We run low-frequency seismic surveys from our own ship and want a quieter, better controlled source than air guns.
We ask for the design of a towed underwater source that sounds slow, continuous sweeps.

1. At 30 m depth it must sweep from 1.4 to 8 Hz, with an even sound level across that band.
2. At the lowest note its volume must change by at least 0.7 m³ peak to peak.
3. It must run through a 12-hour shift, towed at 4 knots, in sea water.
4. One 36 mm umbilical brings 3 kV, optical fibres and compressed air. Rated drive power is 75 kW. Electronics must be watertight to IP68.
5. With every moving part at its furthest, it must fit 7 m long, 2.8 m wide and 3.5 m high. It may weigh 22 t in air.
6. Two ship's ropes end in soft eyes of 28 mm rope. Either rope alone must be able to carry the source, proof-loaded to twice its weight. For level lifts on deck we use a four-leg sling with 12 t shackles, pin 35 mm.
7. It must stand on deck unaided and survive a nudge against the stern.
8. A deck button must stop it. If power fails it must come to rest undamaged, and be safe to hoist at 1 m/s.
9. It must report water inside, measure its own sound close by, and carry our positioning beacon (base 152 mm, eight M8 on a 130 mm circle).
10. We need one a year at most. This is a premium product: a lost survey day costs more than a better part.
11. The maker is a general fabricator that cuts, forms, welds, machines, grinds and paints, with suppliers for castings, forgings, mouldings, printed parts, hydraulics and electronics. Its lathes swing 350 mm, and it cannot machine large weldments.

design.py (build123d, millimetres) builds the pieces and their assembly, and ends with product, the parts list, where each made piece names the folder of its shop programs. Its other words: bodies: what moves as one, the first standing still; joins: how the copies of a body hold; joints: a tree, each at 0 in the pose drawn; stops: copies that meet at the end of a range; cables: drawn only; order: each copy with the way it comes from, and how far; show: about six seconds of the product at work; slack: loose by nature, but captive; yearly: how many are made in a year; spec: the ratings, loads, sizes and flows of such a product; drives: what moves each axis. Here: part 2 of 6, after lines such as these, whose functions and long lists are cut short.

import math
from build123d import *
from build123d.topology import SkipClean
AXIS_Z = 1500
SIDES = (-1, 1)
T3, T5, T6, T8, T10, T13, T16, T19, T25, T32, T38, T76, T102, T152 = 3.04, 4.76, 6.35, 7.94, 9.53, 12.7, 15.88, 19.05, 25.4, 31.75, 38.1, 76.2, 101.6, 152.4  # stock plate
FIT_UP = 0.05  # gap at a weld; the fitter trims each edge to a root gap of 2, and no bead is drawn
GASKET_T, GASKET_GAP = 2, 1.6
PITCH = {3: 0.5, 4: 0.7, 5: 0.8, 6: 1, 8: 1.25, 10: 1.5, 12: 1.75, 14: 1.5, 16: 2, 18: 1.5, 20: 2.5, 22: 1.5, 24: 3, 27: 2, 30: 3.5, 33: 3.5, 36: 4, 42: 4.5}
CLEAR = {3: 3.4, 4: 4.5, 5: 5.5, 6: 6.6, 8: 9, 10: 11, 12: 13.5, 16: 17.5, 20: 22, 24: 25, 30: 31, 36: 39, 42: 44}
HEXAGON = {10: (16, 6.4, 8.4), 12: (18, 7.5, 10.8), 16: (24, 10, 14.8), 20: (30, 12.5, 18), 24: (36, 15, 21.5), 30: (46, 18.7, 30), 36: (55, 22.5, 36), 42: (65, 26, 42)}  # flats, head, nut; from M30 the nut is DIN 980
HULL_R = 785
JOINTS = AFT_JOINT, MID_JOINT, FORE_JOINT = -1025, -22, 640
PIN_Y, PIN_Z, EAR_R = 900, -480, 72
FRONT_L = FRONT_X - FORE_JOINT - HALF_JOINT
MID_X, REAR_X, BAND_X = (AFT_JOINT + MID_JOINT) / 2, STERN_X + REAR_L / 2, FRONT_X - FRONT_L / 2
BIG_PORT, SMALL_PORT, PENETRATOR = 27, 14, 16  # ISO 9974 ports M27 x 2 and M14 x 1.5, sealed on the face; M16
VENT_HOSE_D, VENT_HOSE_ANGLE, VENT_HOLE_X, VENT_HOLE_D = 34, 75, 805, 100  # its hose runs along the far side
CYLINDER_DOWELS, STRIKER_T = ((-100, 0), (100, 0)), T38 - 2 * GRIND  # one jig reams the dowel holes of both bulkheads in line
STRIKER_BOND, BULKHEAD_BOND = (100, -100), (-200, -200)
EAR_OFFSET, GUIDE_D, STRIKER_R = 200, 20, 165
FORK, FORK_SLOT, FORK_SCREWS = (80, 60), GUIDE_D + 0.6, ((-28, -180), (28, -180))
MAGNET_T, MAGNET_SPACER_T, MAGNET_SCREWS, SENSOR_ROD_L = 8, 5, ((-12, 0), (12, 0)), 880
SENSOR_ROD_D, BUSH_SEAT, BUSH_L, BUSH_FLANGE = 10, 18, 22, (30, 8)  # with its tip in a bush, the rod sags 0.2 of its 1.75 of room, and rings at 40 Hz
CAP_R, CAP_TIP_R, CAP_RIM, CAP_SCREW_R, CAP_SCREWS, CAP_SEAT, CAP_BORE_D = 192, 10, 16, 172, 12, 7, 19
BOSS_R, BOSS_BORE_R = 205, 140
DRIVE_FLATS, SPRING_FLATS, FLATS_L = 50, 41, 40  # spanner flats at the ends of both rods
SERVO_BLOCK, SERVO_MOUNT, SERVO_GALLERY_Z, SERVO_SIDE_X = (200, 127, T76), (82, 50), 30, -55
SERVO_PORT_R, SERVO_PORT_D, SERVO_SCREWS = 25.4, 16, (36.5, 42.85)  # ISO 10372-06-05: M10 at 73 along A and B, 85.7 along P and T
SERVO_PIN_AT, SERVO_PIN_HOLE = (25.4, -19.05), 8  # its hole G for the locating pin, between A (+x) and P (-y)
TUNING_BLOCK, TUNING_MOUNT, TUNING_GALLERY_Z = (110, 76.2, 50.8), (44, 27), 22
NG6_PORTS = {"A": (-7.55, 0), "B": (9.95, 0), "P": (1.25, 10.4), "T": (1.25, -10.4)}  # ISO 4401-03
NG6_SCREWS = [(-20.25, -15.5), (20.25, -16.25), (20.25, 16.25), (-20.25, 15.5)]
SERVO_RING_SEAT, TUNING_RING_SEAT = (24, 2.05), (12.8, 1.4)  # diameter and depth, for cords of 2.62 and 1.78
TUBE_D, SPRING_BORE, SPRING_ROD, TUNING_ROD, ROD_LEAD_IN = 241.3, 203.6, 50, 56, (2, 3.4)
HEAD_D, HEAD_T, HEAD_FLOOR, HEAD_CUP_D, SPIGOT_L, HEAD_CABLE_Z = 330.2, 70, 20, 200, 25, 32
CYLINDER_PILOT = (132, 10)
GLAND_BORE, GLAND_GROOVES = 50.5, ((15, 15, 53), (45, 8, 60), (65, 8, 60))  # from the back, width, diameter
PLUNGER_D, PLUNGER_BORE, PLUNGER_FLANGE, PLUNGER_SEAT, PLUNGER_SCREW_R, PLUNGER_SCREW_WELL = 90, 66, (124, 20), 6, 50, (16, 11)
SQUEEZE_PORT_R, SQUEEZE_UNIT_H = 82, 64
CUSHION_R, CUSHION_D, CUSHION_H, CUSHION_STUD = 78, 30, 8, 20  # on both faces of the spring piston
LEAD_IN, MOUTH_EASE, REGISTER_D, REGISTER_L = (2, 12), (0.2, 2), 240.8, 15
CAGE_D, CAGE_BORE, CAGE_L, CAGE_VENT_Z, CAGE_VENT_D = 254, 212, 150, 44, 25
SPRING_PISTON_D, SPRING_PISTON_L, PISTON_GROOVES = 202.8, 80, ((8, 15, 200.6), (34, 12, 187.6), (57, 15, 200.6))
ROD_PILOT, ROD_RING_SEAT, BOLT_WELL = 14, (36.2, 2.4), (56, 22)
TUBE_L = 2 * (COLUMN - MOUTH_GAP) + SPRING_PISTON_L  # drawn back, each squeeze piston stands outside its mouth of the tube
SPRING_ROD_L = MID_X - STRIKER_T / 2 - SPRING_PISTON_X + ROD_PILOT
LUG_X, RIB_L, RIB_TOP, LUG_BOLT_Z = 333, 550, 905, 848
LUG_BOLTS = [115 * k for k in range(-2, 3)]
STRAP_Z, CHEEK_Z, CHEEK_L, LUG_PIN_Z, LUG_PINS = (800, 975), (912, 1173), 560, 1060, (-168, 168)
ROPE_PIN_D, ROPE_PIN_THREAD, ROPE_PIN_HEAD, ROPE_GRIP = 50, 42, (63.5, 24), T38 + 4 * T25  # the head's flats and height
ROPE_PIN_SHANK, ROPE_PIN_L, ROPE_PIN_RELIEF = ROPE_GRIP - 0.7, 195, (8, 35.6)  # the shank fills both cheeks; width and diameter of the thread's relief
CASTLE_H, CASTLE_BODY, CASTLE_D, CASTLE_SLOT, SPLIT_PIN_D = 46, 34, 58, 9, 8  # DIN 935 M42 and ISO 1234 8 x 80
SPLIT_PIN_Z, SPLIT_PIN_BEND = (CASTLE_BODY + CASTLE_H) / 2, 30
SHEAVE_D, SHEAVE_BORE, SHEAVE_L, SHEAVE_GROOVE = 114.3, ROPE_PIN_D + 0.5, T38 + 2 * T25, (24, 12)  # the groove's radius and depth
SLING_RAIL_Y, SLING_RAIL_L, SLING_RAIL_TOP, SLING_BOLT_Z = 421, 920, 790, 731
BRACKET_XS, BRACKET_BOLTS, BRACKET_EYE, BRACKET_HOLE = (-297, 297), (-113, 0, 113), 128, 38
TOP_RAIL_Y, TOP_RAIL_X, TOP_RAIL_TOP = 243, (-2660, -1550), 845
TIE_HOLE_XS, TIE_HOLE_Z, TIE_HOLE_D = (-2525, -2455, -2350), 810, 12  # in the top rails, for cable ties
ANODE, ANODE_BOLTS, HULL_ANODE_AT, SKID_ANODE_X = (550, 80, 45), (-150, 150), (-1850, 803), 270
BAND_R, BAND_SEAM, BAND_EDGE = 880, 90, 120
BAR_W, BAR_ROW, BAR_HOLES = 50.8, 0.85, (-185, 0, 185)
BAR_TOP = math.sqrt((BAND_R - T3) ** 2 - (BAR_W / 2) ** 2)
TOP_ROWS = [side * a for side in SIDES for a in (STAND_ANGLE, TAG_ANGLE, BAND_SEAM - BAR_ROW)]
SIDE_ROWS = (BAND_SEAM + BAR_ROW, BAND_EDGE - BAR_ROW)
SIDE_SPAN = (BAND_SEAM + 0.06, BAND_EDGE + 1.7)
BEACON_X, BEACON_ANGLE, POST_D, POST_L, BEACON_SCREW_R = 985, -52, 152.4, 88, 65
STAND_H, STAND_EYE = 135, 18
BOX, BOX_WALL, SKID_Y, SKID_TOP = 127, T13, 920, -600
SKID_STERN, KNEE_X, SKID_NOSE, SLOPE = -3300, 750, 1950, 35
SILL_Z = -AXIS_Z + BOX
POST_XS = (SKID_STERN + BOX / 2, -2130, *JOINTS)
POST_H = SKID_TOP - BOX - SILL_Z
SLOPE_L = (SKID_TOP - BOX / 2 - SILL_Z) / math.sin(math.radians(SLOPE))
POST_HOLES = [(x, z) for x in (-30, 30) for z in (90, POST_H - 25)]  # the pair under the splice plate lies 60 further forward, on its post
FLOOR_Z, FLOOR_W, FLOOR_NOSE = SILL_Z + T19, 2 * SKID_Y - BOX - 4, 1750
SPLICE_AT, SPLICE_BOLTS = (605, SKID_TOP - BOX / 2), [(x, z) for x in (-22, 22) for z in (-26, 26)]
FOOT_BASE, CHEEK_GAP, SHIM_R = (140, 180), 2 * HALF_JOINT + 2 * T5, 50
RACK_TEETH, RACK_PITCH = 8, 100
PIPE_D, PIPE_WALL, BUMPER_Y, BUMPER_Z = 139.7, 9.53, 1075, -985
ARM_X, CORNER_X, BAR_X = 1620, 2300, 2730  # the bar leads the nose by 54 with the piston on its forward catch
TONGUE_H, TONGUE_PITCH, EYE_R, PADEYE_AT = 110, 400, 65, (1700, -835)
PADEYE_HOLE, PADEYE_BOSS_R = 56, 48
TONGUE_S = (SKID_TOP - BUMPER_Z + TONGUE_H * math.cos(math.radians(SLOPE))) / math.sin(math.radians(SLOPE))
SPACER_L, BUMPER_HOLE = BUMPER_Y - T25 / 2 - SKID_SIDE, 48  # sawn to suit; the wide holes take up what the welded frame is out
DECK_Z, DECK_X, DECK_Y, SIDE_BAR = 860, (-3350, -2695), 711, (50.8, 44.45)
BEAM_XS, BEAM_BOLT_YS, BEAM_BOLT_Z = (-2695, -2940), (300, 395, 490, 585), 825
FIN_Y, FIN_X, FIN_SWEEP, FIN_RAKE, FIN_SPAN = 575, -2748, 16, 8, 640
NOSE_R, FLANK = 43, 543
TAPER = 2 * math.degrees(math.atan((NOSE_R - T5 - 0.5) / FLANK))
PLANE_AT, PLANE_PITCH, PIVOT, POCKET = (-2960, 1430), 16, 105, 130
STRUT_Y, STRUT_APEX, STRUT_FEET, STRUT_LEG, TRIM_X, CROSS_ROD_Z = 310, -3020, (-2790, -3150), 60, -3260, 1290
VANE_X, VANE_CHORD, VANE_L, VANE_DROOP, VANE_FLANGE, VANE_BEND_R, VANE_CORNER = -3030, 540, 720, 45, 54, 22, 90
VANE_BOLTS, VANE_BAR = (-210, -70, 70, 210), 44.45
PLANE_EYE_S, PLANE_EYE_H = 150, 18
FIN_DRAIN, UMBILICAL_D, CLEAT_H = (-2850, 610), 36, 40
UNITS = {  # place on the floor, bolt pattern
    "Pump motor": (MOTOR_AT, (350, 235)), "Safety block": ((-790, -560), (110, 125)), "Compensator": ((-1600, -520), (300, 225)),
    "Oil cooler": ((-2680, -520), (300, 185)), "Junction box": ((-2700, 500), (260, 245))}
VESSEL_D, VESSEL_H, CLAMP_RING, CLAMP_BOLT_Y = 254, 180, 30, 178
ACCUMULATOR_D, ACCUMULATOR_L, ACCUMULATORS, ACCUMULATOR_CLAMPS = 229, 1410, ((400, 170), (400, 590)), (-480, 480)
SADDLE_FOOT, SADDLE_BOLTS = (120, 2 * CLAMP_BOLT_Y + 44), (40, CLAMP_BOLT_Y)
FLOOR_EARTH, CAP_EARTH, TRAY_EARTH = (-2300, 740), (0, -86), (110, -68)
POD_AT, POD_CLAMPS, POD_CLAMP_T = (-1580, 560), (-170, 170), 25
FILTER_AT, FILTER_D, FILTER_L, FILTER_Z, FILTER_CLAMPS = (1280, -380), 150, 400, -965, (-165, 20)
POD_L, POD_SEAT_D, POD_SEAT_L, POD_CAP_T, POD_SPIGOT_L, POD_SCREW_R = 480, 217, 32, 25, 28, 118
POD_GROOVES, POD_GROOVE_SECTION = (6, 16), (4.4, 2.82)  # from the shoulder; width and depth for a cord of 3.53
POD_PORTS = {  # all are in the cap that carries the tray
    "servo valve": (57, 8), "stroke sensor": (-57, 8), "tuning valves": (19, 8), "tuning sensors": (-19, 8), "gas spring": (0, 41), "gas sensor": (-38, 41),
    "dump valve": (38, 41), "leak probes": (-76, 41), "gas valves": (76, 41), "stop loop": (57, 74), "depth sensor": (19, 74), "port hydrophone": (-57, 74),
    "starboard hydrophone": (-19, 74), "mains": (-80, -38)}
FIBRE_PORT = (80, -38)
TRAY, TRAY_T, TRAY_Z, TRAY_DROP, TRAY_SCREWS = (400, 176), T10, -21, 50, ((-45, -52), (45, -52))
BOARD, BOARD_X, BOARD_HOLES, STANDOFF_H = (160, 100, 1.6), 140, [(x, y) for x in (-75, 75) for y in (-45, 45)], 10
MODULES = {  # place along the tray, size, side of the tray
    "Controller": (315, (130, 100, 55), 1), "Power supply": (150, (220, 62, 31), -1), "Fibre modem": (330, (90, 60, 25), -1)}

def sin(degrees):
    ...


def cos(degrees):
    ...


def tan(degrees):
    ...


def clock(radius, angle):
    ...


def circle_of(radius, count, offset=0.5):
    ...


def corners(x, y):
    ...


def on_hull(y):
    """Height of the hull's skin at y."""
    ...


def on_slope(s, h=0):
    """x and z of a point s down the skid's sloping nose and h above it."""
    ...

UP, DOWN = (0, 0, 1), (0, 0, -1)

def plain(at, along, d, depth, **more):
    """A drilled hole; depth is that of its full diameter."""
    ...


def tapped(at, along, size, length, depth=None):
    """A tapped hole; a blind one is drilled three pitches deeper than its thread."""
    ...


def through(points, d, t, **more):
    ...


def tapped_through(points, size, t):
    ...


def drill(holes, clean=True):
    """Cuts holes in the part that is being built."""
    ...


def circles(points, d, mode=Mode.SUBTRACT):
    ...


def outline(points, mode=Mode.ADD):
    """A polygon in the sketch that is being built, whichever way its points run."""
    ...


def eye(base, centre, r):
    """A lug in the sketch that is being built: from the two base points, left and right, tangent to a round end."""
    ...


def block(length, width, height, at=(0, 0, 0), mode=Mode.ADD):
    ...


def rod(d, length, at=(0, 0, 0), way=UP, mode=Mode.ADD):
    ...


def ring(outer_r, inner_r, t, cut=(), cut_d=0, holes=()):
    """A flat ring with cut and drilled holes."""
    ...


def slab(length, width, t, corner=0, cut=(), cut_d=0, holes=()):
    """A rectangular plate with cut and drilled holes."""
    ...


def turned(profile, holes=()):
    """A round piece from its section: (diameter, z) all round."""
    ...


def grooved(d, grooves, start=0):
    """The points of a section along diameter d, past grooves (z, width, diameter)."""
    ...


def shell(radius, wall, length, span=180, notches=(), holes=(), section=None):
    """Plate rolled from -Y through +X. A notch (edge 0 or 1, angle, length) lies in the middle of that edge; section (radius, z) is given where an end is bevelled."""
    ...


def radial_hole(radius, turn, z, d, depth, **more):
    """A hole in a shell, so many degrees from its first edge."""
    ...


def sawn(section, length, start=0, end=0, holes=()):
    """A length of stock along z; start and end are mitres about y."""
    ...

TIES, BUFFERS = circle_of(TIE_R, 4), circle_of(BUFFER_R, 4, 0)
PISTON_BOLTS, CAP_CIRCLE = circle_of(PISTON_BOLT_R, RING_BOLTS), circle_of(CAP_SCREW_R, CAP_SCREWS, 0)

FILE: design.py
def make_cap_gasket():
    return ring(CAP_R, BOSS_BORE_R, GASKET_T, CAP_CIRCLE, CLEAR[10])


def make_nose_cap():
    with BuildPart() as part:
        with BuildSketch(Plane.XZ):
            outline([(0, 0), (CAP_R, 0), (CAP_R, CAP_RIM), (CAP_TIP_R, T38), (0, T38)])
        revolve(axis=Axis.Z)
        with Locations(*[(*p, T38) for p in CAP_CIRCLE]):
            CounterBoreHole(CLEAR[10] / 2, CAP_BORE_D / 2, T38 - CAP_SEAT)
    return part.part


# ---------------------------------------------------------------- gas spring and valve blocks
STRIKER_HOLES = [*through([(0, 0), (0, -EAR_OFFSET)], CLEAR[24], STRIKER_T), *through([(0, EAR_OFFSET)], 14, STRIKER_T), tapped((*STRIKER_BOND, STRIKER_T), DOWN, 8, 18),
                 *[tapped((x, EAR_OFFSET, STRIKER_T), DOWN, 4, 10) for x, _ in MAGNET_SCREWS], *[tapped((*p, STRIKER_T), DOWN, 6, 14) for p in FORK_SCREWS]]
SPRING_ROD_HOLES = [tapped((0, 0, 0), UP, 24, 54), tapped((0, 0, SPRING_ROD_L), DOWN, 24, 54)]
CAGE_VENTS = [plain((*clock(CAGE_D / 2, a), CAGE_VENT_Z), (*clock(-1, a), 0), CAGE_VENT_D, (CAGE_D - CAGE_BORE) / 2 + 2) for a in (90 * k + side * 15 for k in range(4) for side in SIDES)]
HEAD_HOLES = [*[plain((*p, 0), UP, CLEAR[20], HEAD_T + 1) for p in TIES], plain((0, -HEAD_D / 2, HEAD_CABLE_Z), (0, 1, 0), 20, (HEAD_D - HEAD_CUP_D) / 2 + 2)]
SQUEEZE_PORTS, PLUNGER_SCREWS = [(side * SQUEEZE_PORT_R, 0) for side in SIDES], circle_of(PLUNGER_SCREW_R, 4)
SQUEEZE_HOLES = [tapped((*p, 0), UP, SMALL_PORT, 15, SPRING_PISTON_L + 1) for p in SQUEEZE_PORTS]
PLUNGER_SCREW_HOLES = through(PLUNGER_SCREWS, CLEAR[8], SPRING_PISTON_L)
CUSHIONS = circle_of(CUSHION_R, 4)
CUSHION_HOLES = [tapped((*p, z), way, 8, CUSHION_STUD + 3) for z, way in ((0, UP), (SPRING_PISTON_L, DOWN)) for p in CUSHIONS]


def make_striker():
    """Clamped between the two rods; it meets the buffers, and carries the sensor's magnet and the guide fork."""
    with BuildPart() as part:
        with BuildSketch():
            eye([(-90, 120), (90, 120)], (0, EAR_OFFSET), 32)
            mirror(about=Plane.XZ)
            Circle(STRIKER_R)
        extrude(amount=STRIKER_T)
        drill(STRIKER_HOLES)
    return part.part


def make_guide_fork():
    """Its slot keeps the rods from turning, and leaves them free toward the guide shaft."""
    with BuildPart() as part:
        with BuildSketch():
            with Locations((0, -EAR_OFFSET)):
                RectangleRounded(*FORK, 6)
            with Locations((0, 4 - EAR_OFFSET - FORK[1] / 2)):
                SlotCenterToCenter(FORK[1], FORK_SLOT, 90, mode=Mode.SUBTRACT)
            circles(FORK_SCREWS, CLEAR[6] + 0.4)
        extrude(amount=T10)
    return part.part


BUSH_D, BUSH_BORE = BUSH_SEAT + 0.08, SENSOR_ROD_D + 0.3
BUSH_OUTSIDE = [(BUSH_D - 2, BUSH_L), (BUSH_D, BUSH_L - 1), (BUSH_D, 0), (BUSH_FLANGE[0], 0), (BUSH_FLANGE[0], -BUSH_FLANGE[1])]
BUSH_FUNNEL = [(2 * BUSH_BORE, -BUSH_FLANGE[1]), (BUSH_BORE, 0)]


def make_sensor_bush():
    """It carries the tip of the stroke sensor's rod in the rear bulkhead; its funnel finds the rod."""
    return turned([*BUSH_OUTSIDE, *BUSH_FUNNEL, (BUSH_BORE, BUSH_L)])


def spanner_flats(across, z):
    """Cuts two spanner flats in the rod that is being built."""
    for side in SIDES:
        block(across, 2 * across, FLATS_L, (side * across, 0, z), Mode.SUBTRACT)


def make_spring_rod():
    """Its coned end goes through the gland's seals first; the flats never reach them."""
    ease, length = ROD_LEAD_IN
    with BuildPart() as part:
        add(turned([(0, 0), (SPRING_ROD - 2 * ease, 0), (SPRING_ROD, length), (SPRING_ROD, SPRING_ROD_L), (0, SPRING_ROD_L)]))
        spanner_flats(SPRING_FLATS, SPRING_ROD_L - FLATS_L)
        drill(SPRING_ROD_HOLES)
    return part.part


TUBE_MOUTH = [(SPRING_BORE + 2 * MOUTH_EASE[0], 0), (SPRING_BORE, MOUTH_EASE[1])]
TUBE_BORE = [*TUBE_MOUTH, *[(d, TUBE_L - z) for d, z in TUBE_MOUTH[::-1]]]
TUBE_REGISTER_L = REGISTER_L + 1


def make_spring_tube():
    end = [(REGISTER_D, 0), (REGISTER_D, TUBE_REGISTER_L), (TUBE_D, TUBE_REGISTER_L)]
    return turned([*end, *[(d, TUBE_L - z) for d, z in end[::-1]], *TUBE_BORE[::-1]])


THROAT_D, THROAT_Z = SPRING_BORE + 0.1, REGISTER_L + 2
CAGE_REGISTER = [(REGISTER_D + 2.1, 0), (REGISTER_D + 0.1, 1), (REGISTER_D + 0.1, REGISTER_L), (THROAT_D, REGISTER_L)]
CAGE_MOUTH = [(CAGE_BORE + 2, CAGE_L), (CAGE_BORE, CAGE_L - 1), (CAGE_BORE, THROAT_Z + LEAD_IN[1] + 1), (THROAT_D + 2 * LEAD_IN[0], THROAT_Z + LEAD_IN[1]), (THROAT_D, THROAT_Z)]


def make_vent_cage():
    """It opens a mouth of the tube, and the room behind its squeeze piston, to the hull's gas; its cone leads the pistons' seals in."""
    return turned([(CAGE_D, 0), (CAGE_D, CAGE_L), *CAGE_MOUTH, *CAGE_REGISTER[::-1]], CAGE_VENTS)


HEAD_L, HEAD_SPIGOT_D, HEAD_BORE = HEAD_T + SPIGOT_L, CAGE_BORE - 0.1, CYLINDER_PILOT[0] + 0.06
HEAD_OUTSIDE = [(HEAD_D - 2, 0), (HEAD_D, 1), (HEAD_D, HEAD_T - 1), (HEAD_D - 2, HEAD_T), (HEAD_SPIGOT_D, HEAD_T), (HEAD_SPIGOT_D, HEAD_L - 3), (HEAD_SPIGOT_D - 2, HEAD_L)]
HEAD_INSIDE = [(HEAD_CUP_D + 2, HEAD_L), (HEAD_CUP_D, HEAD_L - 1), (HEAD_CUP_D, HEAD_FLOOR), (HEAD_BORE, HEAD_FLOOR), (HEAD_BORE, 1), (HEAD_BORE + 2, 0)]


def make_spring_head():
    """It centres a cage on its cylinder; its cup takes the squeeze piston's valve and sensor, and the slack of their leads."""
    return turned([*HEAD_OUTSIDE, *HEAD_INSIDE], HEAD_HOLES)


PISTON_SEAT = [(SPRING_ROD + 2, 0), (SPRING_ROD + 0.06, 0.97), (SPRING_ROD + 0.06, ROD_PILOT), (ROD_RING_SEAT[0], ROD_PILOT), (ROD_RING_SEAT[0], ROD_PILOT + ROD_RING_SEAT[1]), (CLEAR[24], ROD_PILOT + ROD_RING_SEAT[1])]
PISTON_WELL = [(BOLT_WELL[0], SPRING_PISTON_L), (BOLT_WELL[0], SPRING_PISTON_L - BOLT_WELL[1]), (CLEAR[24], SPRING_PISTON_L - BOLT_WELL[1])]


PLUNGER_RECESS = [(PLUNGER_FLANGE[0] + 2, 0), (PLUNGER_FLANGE[0] + 0.06, 0.97), (PLUNGER_FLANGE[0] + 0.06, PLUNGER_SEAT), (GLAND_BORE + 2, PLUNGER_SEAT), (GLAND_BORE, PLUNGER_SEAT + 1)]
GLAND_MOUTH = [(GLAND_BORE + 2, SPRING_PISTON_L), (GLAND_BORE, SPRING_PISTON_L - 1)]


def gas_piston(inside, holes=()):
    """A piston of the gas spring; inside runs from its face to its back."""
    d, length = SPRING_PISTON_D, SPRING_PISTON_L
    return turned([(d - 2, 0), (d, 1), *grooved(d, PISTON_GROOVES), (d, length - 1), (d - 2, length), *inside], holes)


def make_spring_piston():
    """Its cushions push a released squeeze piston back."""
    return gas_piston([*PISTON_WELL, *PISTON_SEAT[::-1]], CUSHION_HOLES)


def make_tuning_piston():
    """Its two ports take the rear column's valve and sensor."""
    return gas_piston([*PISTON_WELL, *PISTON_SEAT[::-1]], SQUEEZE_HOLES)


def make_gland_piston():
    """It slides on the spring rod; its two ports take the front column's valve and sensor."""
    with BuildPart() as part:
        add(gas_piston([*GLAND_MOUTH, *grooved(GLAND_BORE, GLAND_GROOVES)[::-1], *PLUNGER_RECESS[::-1]], SQUEEZE_HOLES + PLUNGER_SCREW_HOLES))
        for p in PLUNGER_SCREWS:
            rod(*PLUNGER_SCREW_WELL, (*p, SPRING_PISTON_L), DOWN, Mode.SUBTRACT)
    return part.part


SERVO_WORK_PORTS, TUNING_WORK_PORTS = [(side * SERVO_PORT_R, 0) for side in SIDES], [NG6_PORTS[port] for port in "AB"]
SERVO_HOLES = [
    *through(SERVO_WORK_PORTS, SERVO_PORT_D, SERVO_BLOCK[2]),  # A and B
    *[plain((0, side * SERVO_PORT_R, SERVO_BLOCK[2]), DOWN, SERVO_PORT_D, SERVO_BLOCK[2] - SERVO_GALLERY_Z) for side in SIDES],  # P and T
    *through(corners(*SERVO_MOUNT), CLEAR[10], SERVO_BLOCK[2]),
    *[tapped((*p, SERVO_BLOCK[2]), DOWN, 10, 18) for p in corners(*SERVO_SCREWS)], plain((*SERVO_PIN_AT, SERVO_BLOCK[2]), DOWN, SERVO_PIN_HOLE, 8)]
SERVO_SIDE_HOLES = [
    *[tapped((-SERVO_BLOCK[0] / 2, side * SERVO_PORT_R, SERVO_GALLERY_Z), (1, 0, 0), BIG_PORT, 20, SERVO_BLOCK[0] / 2 + 4) for side in SIDES],
    *[tapped((SERVO_SIDE_X, side * SERVO_BLOCK[1] / 2, SERVO_GALLERY_Z), (0, -side, 0), BIG_PORT, 20, 34) for side in SIDES]]
TUNING_HOLES = [
    *through(TUNING_WORK_PORTS, 7, TUNING_BLOCK[2]),
    *[plain((*NG6_PORTS[port], TUNING_BLOCK[2]), DOWN, 7, TUNING_BLOCK[2] - TUNING_GALLERY_Z) for port in "PT"],
    *through(corners(*TUNING_MOUNT), CLEAR[8], TUNING_BLOCK[2]),
    *[tapped((*p, TUNING_BLOCK[2]), DOWN, 5, 12) for p in NG6_SCREWS]]
TUNING_SIDE_HOLES = [tapped((NG6_PORTS["P"][0], side * TUNING_BLOCK[1] / 2, TUNING_GALLERY_Z), (0, -side, 0), SMALL_PORT, 14, 27) for side in SIDES]


def manifold(size, holes, ports, seat):
    """A valve block, with O-ring seats round the ports that face the cylinder."""
    with BuildPart() as part:
        block(*size)
        for port in ports:
            rod(*seat, (*port, 0), mode=Mode.SUBTRACT)
        drill(holes)
    return part.part


def make_servo_manifold():
    return manifold(SERVO_BLOCK, SERVO_HOLES + SERVO_SIDE_HOLES, SERVO_WORK_PORTS, SERVO_RING_SEAT)


def make_tuning_manifold():
    return manifold(TUNING_BLOCK, TUNING_HOLES + TUNING_SIDE_HOLES, TUNING_WORK_PORTS, TUNING_RING_SEAT)


# ---------------------------------------------------------------- lifting lug, rails and brackets
RIB_HOLES = through([(x, LUG_BOLT_Z - (HULL_R + RIB_TOP) / 2) for x in LUG_BOLTS], CLEAR[30], T38)
STRAP_HOLES = through([(x, LUG_BOLT_Z - sum(STRAP_Z) / 2) for x in LUG_BOLTS], CLEAR[30], T25)
ROPE_PIN_HOLES = [plain((0, ROPE_PIN_THREAD / 2, -ROPE_GRIP - SPLIT_PIN_Z), (0, -1, 0), SPLIT_PIN_D, ROPE_PIN_THREAD + 1)]
ROPE_PIN_OUTSIDE = [(ROPE_PIN_THREAD - 6, -ROPE_PIN_L), (ROPE_PIN_THREAD, 3 - ROPE_PIN_L), (ROPE_PIN_THREAD, -ROPE_PIN_SHANK),
                    (ROPE_PIN_D - 2, -ROPE_PIN_SHANK), (ROPE_PIN_D, 1 - ROPE_PIN_SHANK), (ROPE_PIN_D, 0)]
ROPE_PIN_GROOVE = (-ROPE_PIN_SHANK - ROPE_PIN_RELIEF[0], *ROPE_PIN_RELIEF)
SLING_RAIL_Z = (on_hull(SLING_RAIL_Y) + SLING_RAIL_TOP) / 2
TOP_RAIL_AT = (sum(TOP_RAIL_X) / 2, (on_hull(TOP_RAIL_Y) + TOP_RAIL_TOP) / 2)
SLING_RAIL_HOLES = [*tapped_through([(x + dx, SLING_BOLT_Z - SLING_RAIL_Z) for x in BRACKET_XS for dx in BRACKET_BOLTS], 20, T25),
                    *through([(side * 65, SLING_BOLT_Z - SLING_RAIL_Z) for side in SIDES], 14, T25)]
TOP_RAIL_HOLES = [*tapped_through([(HULL_ANODE_AT[0] + dx - TOP_RAIL_AT[0], HULL_ANODE_AT[1] - TOP_RAIL_AT[1]) for dx in ANODE_BOLTS], 12, T19),
                  *through([(x - TOP_RAIL_AT[0], TIE_HOLE_Z - TOP_RAIL_AT[1]) for x in TIE_HOLE_XS], TIE_HOLE_D, T19)]


def make_lug_rib():
    return slab(RIB_L, RIB_TOP - HULL_R, T38, holes=RIB_HOLES)


def make_lug_strap():
    return slab(RIB_L, STRAP_Z[1] - STRAP_Z[0], T25, 15, holes=STRAP_HOLES)


def make_lug_cheek():
    with BuildPart() as part:
        with BuildSketch() as sketch:
            half = CHEEK_L / 2
            outline([(-half, CHEEK_Z[0]), (half, CHEEK_Z[0]), (half, CHEEK_Z[1]), (-half, CHEEK_Z[1])])
            fillet(sketch.vertices().group_by(Axis.Y)[-1], 70)
            circles([(x, LUG_PIN_Z) for x in LUG_PINS], ROPE_PIN_D + 2)
            circles([(0, LUG_PIN_Z - 10)], 85)
        extrude(amount=T25)
    return part.part


def make_rope_pin():
    """The thread lies wholly outside the far cheek, and carries only the nut."""
    z, width, root = ROPE_PIN_GROOVE
    with BuildPart() as part:
        add(turned([(0, -ROPE_PIN_L), *ROPE_PIN_OUTSIDE[:2], (ROPE_PIN_THREAD, z), (root, z), (root, z + width), *ROPE_PIN_OUTSIDE[3:], (0, 0)], ROPE_PIN_HOLES))
        hexagon(*ROPE_PIN_HEAD)
    return part.part


def make_rope_sheave():
    radius, depth = SHEAVE_GROOVE
    with BuildPart() as part:
        rod(SHEAVE_D, SHEAVE_L)
        rod(SHEAVE_BORE, SHEAVE_L, mode=Mode.SUBTRACT)
        chamfer(part.edges().filter_by(GeomType.CIRCLE), 1)
        with Locations((0, 0, SHEAVE_L / 2)):
            Torus(SHEAVE_D / 2 - depth + radius, radius, mode=Mode.SUBTRACT)
    return part.part


def make_sling_rail():
    return slab(SLING_RAIL_L, SLING_RAIL_TOP - on_hull(SLING_RAIL_Y), T25, holes=SLING_RAIL_HOLES)


def make_sling_bracket():
    with BuildPart() as part:
        with BuildSketch():
            outline([(-152, -34), (152, -34), (165, 75), (-165, 75)])
            eye([(-165, 75), (165, 75)], (0, BRACKET_EYE), 52)
            circles([(x, 0) for x in BRACKET_BOLTS], CLEAR[20])
            circles([(0, BRACKET_EYE)], BRACKET_HOLE)
        extrude(amount=T19)
    return part.part


def make_top_rail():
    return slab(TOP_RAIL_X[1] - TOP_RAIL_X[0], TOP_RAIL_TOP - on_hull(TOP_RAIL_Y), T19, holes=TOP_RAIL_HOLES)


# ---------------------------------------------------------------- white band and what stands on it
BAR_SECTION, BAR_L, PANEL_L = {"type": "rect", "w": BAR_W, "h": T25}, FRONT_L - 2 * FIT_UP, FRONT_L - 4
BAR_TAPS = [tapped((BAR_TOP * tan(a), T25 / 2, BAR_L / 2 + x), (-sin(a), -cos(a), 0), 8, 16) for a in (-BAR_ROW, BAR_ROW) for x in BAR_HOLES]
TOP_PANEL_HOLES = [*[radial_hole(BAND_R, BAND_SEAM - a, PANEL_L / 2 + x, 10, 2 * T3) for a in TOP_ROWS for x in BAR_HOLES],
                   radial_hole(BAND_R, BAND_SEAM - BEACON_ANGLE, PANEL_L / 2 + BEACON_X - BAND_X, POST_D + 6, 12),
                   radial_hole(BAND_R, BAND_SEAM - VENT_HOSE_ANGLE, PANEL_L / 2 + VENT_HOLE_X - BAND_X, VENT_HOLE_D, 12)]
SIDE_PANEL_HOLES = [radial_hole(BAND_R, SIDE_SPAN[1] - a, PANEL_L / 2 + x, 10, 2 * T3) for a in SIDE_ROWS for x in BAR_HOLES]
BEACON_SCREWS = circle_of(BEACON_SCREW_R, 8)
POST_TAPS = [tapped((*p, POST_L), DOWN, 8, 18) for p in BEACON_SCREWS]
FOOT_SPAN = BAR_HOLES[2] - BAR_HOLES[1]
STAND_HOLES = [tapped((-STAND_EYE, STAND_H, T16 / 2), (1, 0, 0), 8, 16)]


def make_band_bar():
    return sawn(BAR_SECTION, BAR_L, holes=BAR_TAPS)


def make_band_top_panel():
    return shell(BAND_R, T3, PANEL_L, 2 * BAND_SEAM, holes=TOP_PANEL_HOLES)


def make_band_side_panel():
    return shell(BAND_R, T3, PANEL_L, SIDE_SPAN[1] - SIDE_SPAN[0], holes=SIDE_PANEL_HOLES)


def make_beacon_post():
    return turned([(0, 0), (POST_D, 0), (POST_D, POST_L - 1), (POST_D - 2, POST_L), (0, POST_L)], POST_TAPS)


def make_stand_foot():
    return slab(FOOT_SPAN + 36, 50, T6, 6, [(side * FOOT_SPAN / 2, 0) for side in SIDES], CLEAR[8])


def make_hydrophone_stand():
    with BuildPart() as part:
        with BuildSketch():
            outline([(-72, 0), (72, 0), (STAND_EYE, STAND_H - 12), (STAND_EYE, STAND_H + 12), (-STAND_EYE, STAND_H + 12), (-STAND_EYE, STAND_H - 12)])
            outline([(-52, 13), (52, 13), (6, STAND_H - 18), (-6, STAND_H - 18)], Mode.SUBTRACT)
        extrude(amount=T16)
        drill(STAND_HOLES)
    return part.part


# ---------------------------------------------------------------- skid
BOX_SECTION = {"type": "box", "w": BOX, "h": BOX, "wall": BOX_WALL, "r": BOX_WALL}
KNEE_AXIS_X = KNEE_X - BOX / 2 * tan(SLOPE / 2)


def in_wall(x, z, size, side):
    return tapped((x, side * BOX / 2, z), (0, -side, 0), size, BOX_WALL + 2 * PITCH[size])


RAIL_HOLES = [in_wall(dz, x - SKID_STERN, 12, side) for side in SIDES
              for x, dz in [*((SKID_ANODE_X + dx, 0) for dx in ANODE_BOLTS), *((SPLICE_AT[0] + dx, dz) for dx, dz in SPLICE_BOLTS)]]
POST_WALL_HOLES = [in_wall(x, z, 12, 1) for x, z in POST_HOLES]
CROSS_L = 2 * SKID_Y - BOX
CROSS_DRAINS = [plain((0, BOX / 2, z), (0, -1, 0), 20, BOX_WALL + 1) for z in (150, CROSS_L - 150)]  # closed members flood and drain
SLOPE_DRAINS = [plain((-BOX / 2, 0, z), (1, 0, 0), 20, BOX_WALL + 1) for z in (250, SLOPE_L - 350)]
SKID_STOCK = {  # length, mitres, holes
    "upper rail": (KNEE_AXIS_X - SKID_STERN, 0, SLOPE / 2, RAIL_HOLES), "sloping beam": (SLOPE_L, -SLOPE / 2, 90 - SLOPE, SLOPE_DRAINS),
    "sill": (SKID_NOSE - SKID_STERN, 0, 0, []), "post": (POST_H, 0, 0, POST_WALL_HOLES), "cross beam": (CROSS_L, 0, 0, CROSS_DRAINS)}


def make_upper_rail():
    return sawn(BOX_SECTION, *SKID_STOCK["upper rail"])


def make_sloping_beam():
    return sawn(BOX_SECTION, *SKID_STOCK["sloping beam"])


def make_sill():
    return sawn(BOX_SECTION, *SKID_STOCK["sill"])


def make_skid_post():
    return sawn(BOX_SECTION, *SKID_STOCK["post"])


def make_cross_beam():
    return sawn(BOX_SECTION, *SKID_STOCK["cross beam"])


UNIT_BOLTS = [(x + dx, y + dy) for (x, y), pattern in UNITS.values() for dx, dy in corners(*pattern)]
CLAMPS = [*[(x + dx, y) for x, y in ACCUMULATORS for dx in ACCUMULATOR_CLAMPS], *[(POD_AT[0] + dx, POD_AT[1]) for dx in POD_CLAMPS]]
CLAMP_FOOT_BOLTS = [(x + dx, y + dy) for x, y in CLAMPS[:4] for dx, dy in corners(*SADDLE_BOLTS)]
CLAMP_BOLTS = [(x, y + side * CLAMP_BOLT_Y) for x, y in CLAMPS[4:] for side in SIDES]
FLOOR_HOLES = tapped_through(UNIT_BOLTS, 16, T19) + tapped_through(CLAMP_FOOT_BOLTS, 12, T19) + tapped_through(CLAMP_BOLTS, 10, T19) + tapped_through([FLOOR_EARTH], 8, T19)
AFT_FLOOR_HOLES, FORE_FLOOR_HOLES = [h for h in FLOOR_HOLES if h["at"][0] < AFT_JOINT], [h for h in FLOOR_HOLES if h["at"][0] > AFT_JOINT]


def floor(x0, x1, drains, holes):
    with BuildPart() as part:
        with BuildSketch():
            with Locations(((x0 + x1) / 2, 0)):
                RectangleRounded(x1 - x0, FLOOR_W, 20)
            circles(drains, 160)
        extrude(amount=T19)
        drill(holes)
    return part.part


def make_aft_floor():
    return floor(SKID_STERN + 20, AFT_JOINT - 5, [(x, 0) for x in (-2900, -2450, -1800, -1350)], AFT_FLOOR_HOLES)


def make_fore_floor():
    return floor(AFT_JOINT + 5, FLOOR_NOSE, [(-700, -100), (-300, -100), (300, -120), (950, -120), (1550, -600), (1550, 0), (1550, 600)], FORE_FLOOR_HOLES)


PANEL_BOLTS = [(x + dx, SILL_Z + z) for x in POST_XS for dx, z in POST_HOLES if x in (POST_XS[0], AFT_JOINT, FORE_JOINT) or dx > 0]
PANEL_FOOT, PANEL_TOP = -AXIS_Z + 20, SKID_TOP - BOX


def side_panel(points, aft):
    with BuildPart() as part:
        with BuildSketch():
            outline(points)
            circles([p for p in PANEL_BOLTS if (p[0] < AFT_JOINT) == aft], CLEAR[12] + 1.5)
        extrude(amount=T10)
    return part.part


def make_aft_side_panel():
    return side_panel([(SKID_STERN, PANEL_FOOT), (AFT_JOINT - 2, PANEL_FOOT), (AFT_JOINT - 2, PANEL_TOP), (SKID_STERN, PANEL_TOP)], True)


def make_fore_side_panel():
    peak, toe = on_slope(-60, -62), on_slope(1400, -62)
    return side_panel([(AFT_JOINT + 2, PANEL_FOOT), (toe[0], PANEL_FOOT), toe, peak, (peak[0], PANEL_TOP), (AFT_JOINT + 2, PANEL_TOP)], False)


def make_splice_plate():
    return slab(90, 112, T13, 8, SPLICE_BOLTS, CLEAR[12])

def make_slope_rack():
    """The toothed strip along the inner edge of the sloping beam."""
    with BuildPart() as part:
        with BuildSketch():
            teeth = [p for k in range(RACK_TEETH) for p in ((k * RACK_PITCH, 12), ((k + 0.75) * RACK_PITCH, 34))]
            outline([(0, 0), *teeth, (RACK_TEETH * RACK_PITCH, 12), (RACK_TEETH * RACK_PITCH, 0)])
        extrude(amount=T10)
    return part.part


def make_foot_base():
    return slab(*FOOT_BASE, T25, 12)


def make_foot_shim():
    """One each side of an ear, picked in thickness to fill the foot."""
    return ring(SHIM_R, CLEAR[36] / 2, T5)


def make_foot_cheek():
    height = PIN_Z - SKID_TOP - T25
    with BuildPart() as part:
        with BuildSketch():
            eye([(side * (FOOT_BASE[1] / 2 - 6), -height) for side in SIDES], (0, 0), EYE_R)
            circles([(0, 0)], CLEAR[36])
        extrude(amount=T25)
    return part.part


# ---------------------------------------------------------------- bumper
PIPE_SECTION = {"type": "tube", "d": PIPE_D, "wall": PIPE_WALL}
SPACER_SECTION = {"type": "tube", "d": 101.6, "wall": 25.4}
BAR_Y = BUMPER_Y - (BAR_X - CORNER_X)
BUMPER_STOCK = {"arm": (CORNER_X - ARM_X, 0, 22.5), "corner": ((BAR_X - CORNER_X) / cos(45), -22.5, 22.5), "bar": (2 * BAR_Y, -22.5, 22.5)}
BUMPER_PINS = [on_slope(TONGUE_S + k * TONGUE_PITCH, TONGUE_H) for k in (0, 1)]


def make_bumper_arm():
    return sawn(PIPE_SECTION, *BUMPER_STOCK["arm"])


def make_bumper_corner():
    return sawn(PIPE_SECTION, *BUMPER_STOCK["corner"])


def make_bumper_bar():
    return sawn(PIPE_SECTION, *BUMPER_STOCK["bar"])


def make_bumper_spacer():
    return sawn(SPACER_SECTION, SPACER_L)


def make_bumper_disc():
    """The two holes flood and vent the pipe."""
    with BuildPart() as part:
        with BuildSketch():
            Circle(90)
            circles([(-38, 0), (38, 0)], 20)
        extrude(amount=T19)
    return part.part


def lug(left, right, height, hole, r=EYE_R, t=T25):
    """An eye plate whose foot runs from left to right, height below the hole."""
    with BuildPart() as part:
        with BuildSketch():
            eye([(left, -height), (right, -height)], (0, 0), r)
            circles([(0, 0)], hole)
        extrude(amount=t)
    return part.part


def make_bumper_tongue():
    return lug(-95, 95, TONGUE_H, CLEAR[42])


def make_bumper_ear():
    return lug(-80, 80, ARM_X - T19 - BUMPER_PINS[0][0], BUMPER_HOLE)


def make_bumper_leg():
    return lug(-160, 140, BUMPER_Z - PIPE_D / 2 - BUMPER_PINS[1][1], BUMPER_HOLE)


def make_bumper_padeye():
    return lug(-75, 125, PADEYE_AT[1] - BUMPER_Z - PIPE_D / 2, PADEYE_HOLE, 60)


def make_padeye_boss():
    return ring(PADEYE_BOSS_R, PADEYE_HOLE / 2, T10)


# ---------------------------------------------------------------- tail
DECK_TOP, BEAM_END = DECK_Z + T13, DECK_Y - SIDE_BAR[0]
SADDLE_HOLES = tapped_through([(side * y, BEAM_BOLT_Z) for side in SIDES for y in BEAM_BOLT_YS], 20, T25)
BEAM_HOLES = through([(y, BEAM_BOLT_Z) for y in BEAM_BOLT_YS], CLEAR[20], T25)
SIDE_BAR_SECTION, SIDE_BAR_L = {"type": "rect", "w": SIDE_BAR[0], "h": SIDE_BAR[1]}, DECK_X[1] - DECK_X[0]
SIDE_BAR_HOLES = [*[tapped((0, -SIDE_BAR[1] / 2, VANE_X + x - DECK_X[0]), (0, 1, 0), 12, 24) for x in VANE_BOLTS], tapped((0, 0, 0), UP, 12, 22)]
PLANE_RIB_HOLES = tapped_through([(PIVOT, 0)], 24, T25)


def make_tail_saddle():
    with BuildPart() as part:
        with BuildSketch():
            outline([(-630, DECK_Z - 1), (-630, 785), (-330, 690), (330, 690), (630, 785), (630, DECK_Z - 1)])
            Circle(HULL_R + FIT_UP, mode=Mode.SUBTRACT)
        extrude(amount=T25)
        drill(SADDLE_HOLES)
    return part.part


def make_tail_beam():
    with BuildPart() as part:
        with BuildSketch():
            outline([(205, DECK_Z), (BEAM_END, DECK_Z), (BEAM_END, 722), (610, 722), (400, 768), (205, 768)])
        extrude(amount=T25)
        drill(BEAM_HOLES)
    return part.part


def make_tail_deck():
    with BuildPart() as part:
        with BuildSketch():
            with Locations((sum(DECK_X) / 2, 0)):
                RectangleRounded(SIDE_BAR_L, 2 * DECK_Y, 10)
            with Locations(*[(x, side * 445) for x in (-2830, -3170) for side in SIDES]):
                RectangleRounded(190, 180, 40, mode=Mode.SUBTRACT)
            with Locations((-2830, 0), (-3170, 0)):
                RectangleRounded(190, 480, 40, mode=Mode.SUBTRACT)
            circles([(FIN_DRAIN[0], side * FIN_DRAIN[1]) for side in SIDES], 20)
        extrude(amount=T13)
    return part.part


def make_deck_bar():
    return sawn(SIDE_BAR_SECTION, SIDE_BAR_L, holes=SIDE_BAR_HOLES)


# A foil is one sheet rolled round its nose. x runs aft from the nose's centre along the flat flank, z along the span.
# Stitch welds close its trailing edge, which is drawn 1 mm open
FLAT_FLANK = Plane((0, T5 - NOSE_R, 0), x_dir=(1, 0, 0), z_dir=(0, -1, 0))
SLANT_FLANK = Plane((NOSE_R * sin(TAPER), NOSE_R * cos(TAPER), 0), x_dir=(cos(TAPER), -sin(TAPER), 0), z_dir=(-sin(TAPER), -cos(TAPER), 0))
NOSE_LIFT = NOSE_R * sin(TAPER) * tan(FIN_SWEEP)
TIP_ANGLE = FIN_SWEEP + FIN_RAKE
PIVOT_AT = (PLANE_AT[0] - PIVOT * cos(PLANE_PITCH), PLANE_AT[1] + PIVOT * sin(PLANE_PITCH))
FIN_PIVOT = (-(PIVOT_AT[0] - FIN_X) * cos(FIN_SWEEP) - (PIVOT_AT[1] - DECK_TOP) * sin(FIN_SWEEP), -(PIVOT_AT[0] - FIN_X) * sin(FIN_SWEEP) + (PIVOT_AT[1] - DECK_TOP) * cos(FIN_SWEEP))
FIN_TIP = [(0, FIN_SPAN), *((u, FIN_SPAN + u * tan(TIP_ANGLE)) for u in (FIN_PIVOT[0] - POCKET / 2, FIN_PIVOT[0] + POCKET / 2, FLANK))]
FIN_FOIL = dict(  # the outlines of the two flanks, from the nose's root round to its tip, and the hole in the flat one
    flat=[(0, NOSE_LIFT), (NOSE_LIFT / tan(FIN_SWEEP), NOSE_LIFT), (FLANK, FLANK * tan(FIN_SWEEP)), FIN_TIP[3], FIN_TIP[0]],
    slant=[(0, NOSE_LIFT), (FLANK, NOSE_LIFT + FLANK * cos(TAPER) * tan(FIN_SWEEP)), (FLANK, FIN_TIP[3][1] - 0.3), FIN_TIP[2],
           (FIN_TIP[2][0], FIN_PIVOT[1] - 50), (FIN_TIP[1][0], FIN_PIVOT[1] - 50), FIN_TIP[1], FIN_TIP[0]],
    hole=FIN_PIVOT)
PLANE_FLANK = [(0, 0), (FLANK, 0), (FLANK, 2 * FIN_Y), (0, 2 * FIN_Y)]
PLANE_FOIL = dict(flat=PLANE_FLANK, slant=PLANE_FLANK, hole=None)


def foil(flat, slant, hole, mirrored=False):
    with BuildPart() as part:
        with BuildSketch(Plane.YZ):
            outline([(y, z) for y, z in ((-NOSE_R, flat[0][1]), (T5 - NOSE_R, flat[0][1]), (T5 - NOSE_R, flat[-1][1]), (-NOSE_R, flat[-1][1]))])
        revolve(axis=Axis((0, 0, 0), DOWN), revolution_arc=180 + TAPER)
        with BuildSketch(FLAT_FLANK):
            outline(flat)
            if hole:
                circles([hole], CLEAR[24] + 1)
        extrude(amount=T5)
        with BuildSketch(SLANT_FLANK):
            outline(slant)
        extrude(amount=T5)
        if mirrored:
            mirror(about=Plane.XZ, mode=Mode.REPLACE)
    return part.part


def make_starboard_fin():
    return foil(**FIN_FOIL)


def make_port_fin():
    return foil(**FIN_FOIL, mirrored=True)


def make_tailplane():
    return foil(**PLANE_FOIL)


def make_fin_nose_cap():
    with BuildPart() as part:
        with BuildSketch():
            Circle(NOSE_R)
            split(bisect_by=Plane.YZ, keep=Keep.BOTTOM)
        extrude(amount=T5)
    return part.part


def make_fin_cap():
    with BuildPart() as part:
        with BuildSketch():
            end = FLANK / cos(TIP_ANGLE)
            outline([(2.5, -NOSE_R), (end, -NOSE_R), (end, 2 * T5 + 1 - NOSE_R), (2.5, NOSE_R + 0.5)])
        extrude(amount=T5)
    return part.part


def make_tailplane_rib():
    r, end = NOSE_R - T5 - FIT_UP, FLANK - 140
    with BuildPart() as part:
        with BuildSketch():
            outline([(0, -r), (end, -r), (end, r / cos(TAPER) - end * tan(TAPER)), (r * sin(TAPER), r * cos(TAPER))])
            Circle(r)
        extrude(amount=T25)
        drill(PLANE_RIB_HOLES)
    return part.part


def make_tailplane_eye():
    return lug(-45, 45, PLANE_EYE_H, 14, 17, T10)


def under_tailplane(x):
    return PLANE_AT[1] - NOSE_R / cos(PLANE_PITCH) + (PLANE_AT[0] - x) * tan(PLANE_PITCH)


def make_tail_strut():
    fore, aft = STRUT_FEET
    half = STRUT_LEG / 2
    with BuildPart() as part:
        with BuildSketch():
            top = [(x, under_tailplane(x)) for x in (STRUT_APEX + half + 5, STRUT_APEX - half - 5)]
            outline([(fore + half, DECK_TOP), *top, (aft - half, DECK_TOP), (aft + half, DECK_TOP), (STRUT_APEX - 2, 1250), (STRUT_APEX + 18, 1250), (fore - half, DECK_TOP)])
        extrude(amount=T19)
    return part.part


TRIM_STOCK = ({"type": "round", "d": 38.1}, under_tailplane(TRIM_X) - DECK_TOP, 0, -PLANE_PITCH)
CROSS_ROD_STOCK = ({"type": "round", "d": 15.875}, 2 * STRUT_Y - T19)
VANE_EDGE_STOCK = ({"type": "round", "d": VANE_BAR}, VANE_L)


def make_trim_rod():
    return sawn(*TRIM_STOCK)


def make_cross_rod():
    return sawn(*CROSS_ROD_STOCK)


def make_vane_edge():
    return sawn(*VANE_EDGE_STOCK)


VANE_HOLES = through([(x, SIDE_BAR[0] / 2) for x in VANE_BOLTS], CLEAR[12], T10)
VANE_BLADE = Plane((0, VANE_FLANGE + VANE_BEND_R * sin(VANE_DROOP), -VANE_BEND_R * (1 - cos(VANE_DROOP))), x_dir=(1, 0, 0), z_dir=(0, sin(VANE_DROOP), cos(VANE_DROOP)))
VANE_OUTLINE = [(VANE_CHORD / 2, 0), (VANE_CHORD / 2, VANE_L - VANE_CORNER), (VANE_CHORD / 2 - VANE_CORNER, VANE_L),
                (VANE_CORNER - VANE_CHORD / 2, VANE_L), (-VANE_CHORD / 2, VANE_L - VANE_CORNER), (-VANE_CHORD / 2, 0)]


def make_side_vane():
    with BuildPart() as part:
        block(VANE_CHORD, VANE_FLANGE, T10, (0, VANE_FLANGE / 2, 0))
        revolve(part.faces().sort_by(Axis.Y)[-1], Axis((0, VANE_FLANGE, -VANE_BEND_R), (-1, 0, 0)), VANE_DROOP)
        with BuildSketch(VANE_BLADE):
            outline(VANE_OUTLINE)
        extrude(amount=T10)
        drill(VANE_HOLES)
    return part.part


# ---------------------------------------------------------------- clamps and electronics pod
CLAMP_FOOT_H, CLAMP_SLIT, CLAMP_SLEEVE_D = 30, 6, 14
FILTER_H, SADDLE_H = FILTER_Z - FLOOR_Z, VESSEL_H - T13


def pinch_holes(d, height, t=T19):
    """Clearance and thread of the screw across a clamp's slit."""
    z = height + d / 2 + CLAMP_RING + 8
    return [plain((-28, z, t / 2), (1, 0, 0), CLEAR[8], 26), tapped((28, z, t / 2), (-1, 0, 0), 8, 27.5)]


SLEEVE_HOLES = [plain((side * CLAMP_BOLT_Y, CLAMP_FOOT_H, POD_CLAMP_T / 2), (0, -1, 0), CLAMP_SLEEVE_D, CLAMP_FOOT_H + 1) for side in SIDES]
VESSEL_CLAMP_HOLES, ACCUMULATOR_CLAMP_HOLES = pinch_holes(VESSEL_D, VESSEL_H, POD_CLAMP_T) + SLEEVE_HOLES, pinch_holes(ACCUMULATOR_D, SADDLE_H)
FILTER_STAND_HOLES = pinch_holes(FILTER_D, FILTER_H)


def slit_clamp(d, height, base, holes, feet=0, t=T19):
    with BuildPart() as part:
        with BuildSketch():
            outline([(-base, 0), (base, 0), (d / 2, height), (-d / 2, height)])
            circles([(0, height)], d + 2 * CLAMP_RING, Mode.ADD)
            with Locations((0, height + d / 2 + CLAMP_RING)):
                Rectangle(56, 44)
            if feet:
                outline([(-feet, 0), (feet, 0), (feet, CLAMP_FOOT_H), (-feet, CLAMP_FOOT_H)])
            circles([(0, height)], d)
            with Locations((0, height + d / 2 + CLAMP_RING)):
                Rectangle(CLAMP_SLIT, 3 * CLAMP_RING, mode=Mode.SUBTRACT)
        extrude(amount=t)
        drill(holes)
    return part.part


def make_vessel_clamp():
    """It insulates the aluminium pod from the skid; wide washers hold its feet down, on sleeves."""
    return slit_clamp(VESSEL_D, VESSEL_H, 140, VESSEL_CLAMP_HOLES, CLAMP_BOLT_Y + 20, POD_CLAMP_T)


def make_accumulator_clamp():
    return slit_clamp(ACCUMULATOR_D, SADDLE_H, 140, ACCUMULATOR_CLAMP_HOLES)


def make_clamp_foot():
    return slab(*SADDLE_FOOT, T13, 10, corners(*SADDLE_BOLTS), CLEAR[12])


def make_filter_stand():
    return slit_clamp(FILTER_D, FILTER_H, 70, FILTER_STAND_HOLES)


POD_BORE, POD_SCREWS = VESSEL_D - 2 * T19, circle_of(POD_SCREW_R, 6)
POD_MOUTH = [(POD_SEAT_D + 1.6, 0), (POD_SEAT_D, 2.5), (POD_SEAT_D, POD_SEAT_L), (POD_BORE, POD_SEAT_L)]
POD_TUBE_HOLES = [tapped((*p, z), way, 8, 18) for p in POD_SCREWS for z, way in ((0, UP), (POD_L, DOWN))]
POD_SPIGOT_D, POD_ROOT_D, POD_CAP_L = POD_SEAT_D - 0.1, POD_SEAT_D - 2 * POD_GROOVE_SECTION[1], POD_CAP_T + POD_SPIGOT_L
POD_CAP_GROOVES = [(z, POD_GROOVE_SECTION[0], POD_ROOT_D) for z in POD_GROOVES]
POD_LID_HOLES = [plain((*p, 0), UP, CLEAR[8], POD_CAP_T + 1) for p in POD_SCREWS]
POD_CAP_HOLES = [*POD_LID_HOLES, *[tapped((*p, 0), UP, PENETRATOR, 22, POD_CAP_L + 1) for p in (*POD_PORTS.values(), FIBRE_PORT)],
                 *[tapped((*p, POD_CAP_L), DOWN, 6, 14) for p in TRAY_SCREWS], tapped((*CAP_EARTH, POD_CAP_L), DOWN, 5, 12)]
MODULE_SCREWS = {name: [(x, side * (size[1] / 2 + 8)) for side in SIDES] for name, (x, size, _) in MODULES.items()}
TRAY_HOLES = [*tapped_through([(BOARD_X + x, y) for x, y in BOARD_HOLES], 3, TRAY_T), *tapped_through([p for pair in MODULE_SCREWS.values() for p in pair], 4, TRAY_T),
              *tapped_through([TRAY_EARTH], 5, TRAY_T), *[plain((0, y, z - TRAY_Z), (1, 0, 0), CLEAR[6], TRAY_T + 1) for y, z in TRAY_SCREWS]]
TRAY_BEND_R, TRAY_FLANGE_W = 16, 130


def make_pod_tube():
    return turned([(VESSEL_D, 0), *POD_MOUTH, *[(d, POD_L - z) for d, z in POD_MOUTH[::-1]], (VESSEL_D, POD_L)], POD_TUBE_HOLES)


def pod_end(holes):
    """The anodising is masked under the screws' heads and in all threads, which so earth the tube and the lid."""
    return turned([(0, 0), (VESSEL_D - 2, 0), (VESSEL_D, 1), (VESSEL_D, POD_CAP_T), (POD_SPIGOT_D, POD_CAP_T), *grooved(POD_SPIGOT_D, POD_CAP_GROOVES, POD_CAP_T),
                   (POD_SPIGOT_D, POD_CAP_L - 3), (POD_SPIGOT_D - 2, POD_CAP_L), (0, POD_CAP_L)], holes)


def make_pod_cap():
    """It carries the tray and every connector, so the chassis is wired on the bench and slides in whole."""
    return pod_end(POD_CAP_HOLES)


def make_pod_lid():
    return pod_end(POD_LID_HOLES)


TRAY_OUTLINE = [(TRAY_BEND_R + TRAY_T, -TRAY_FLANGE_W / 2), (50, -TRAY_FLANGE_W / 2), (65, -TRAY[1] / 2), (TRAY[0], -TRAY[1] / 2),
                (TRAY[0], TRAY[1] / 2), (65, TRAY[1] / 2), (50, TRAY_FLANGE_W / 2), (TRAY_BEND_R + TRAY_T, TRAY_FLANGE_W / 2)]


def make_pod_tray():
    with BuildPart() as part:
        with BuildSketch():
            outline(TRAY_OUTLINE)
        extrude(amount=TRAY_T)
        revolve(part.faces().sort_by(Axis.X)[0], Axis((TRAY_BEND_R + TRAY_T, 0, -TRAY_BEND_R), (0, -1, 0)), 90)
        block(TRAY_T, TRAY_FLANGE_W, TRAY_DROP - TRAY_BEND_R, (TRAY_T / 2, 0, -TRAY_DROP))
        drill(TRAY_HOLES)
    return part.part


def make_valve_driver_board():
    return slab(*BOARD, 3, BOARD_HOLES, 3.2)


# ---------------------------------------------------------------- standard parts
def hexagon(flats, height, z=0, mode=Mode.ADD):
    with Locations((0, 0, z)):
        add(Solid.extrude(Face(Wire.make_polygon([(*clock(flats / 2 / cos(30), 30 + 60 * k), 0) for k in range(6)])), (0, 0, height)), mode=mode)


def hex_bolt(d, length):
    with BuildPart() as part:
        hexagon(*HEXAGON[d][:2])
        rod(d, length, way=DOWN)
    return part.part


def nut(d, collar):
    across, _, height = HEXAGON[d]
    with BuildPart() as part:
        hexagon(across, height)
        rod(0.8 * across, height * 4 / 3 if collar else height)
        rod(d, 2 * height, mode=Mode.SUBTRACT)
    return part.part


def castle_nut():
    with BuildPart() as part:
        hexagon(HEXAGON[ROPE_PIN_THREAD][0], CASTLE_BODY)
        rod(CASTLE_D, CASTLE_H)
        rod(ROPE_PIN_THREAD, CASTLE_H, mode=Mode.SUBTRACT)
        with BuildSketch(Plane.XY.offset(CASTLE_BODY)):
            for a in range(0, 180, 45):
                Rectangle(CASTLE_D + 2, CASTLE_SLOT, a)
        extrude(amount=CASTLE_H - CASTLE_BODY, mode=Mode.SUBTRACT)
    return part.part
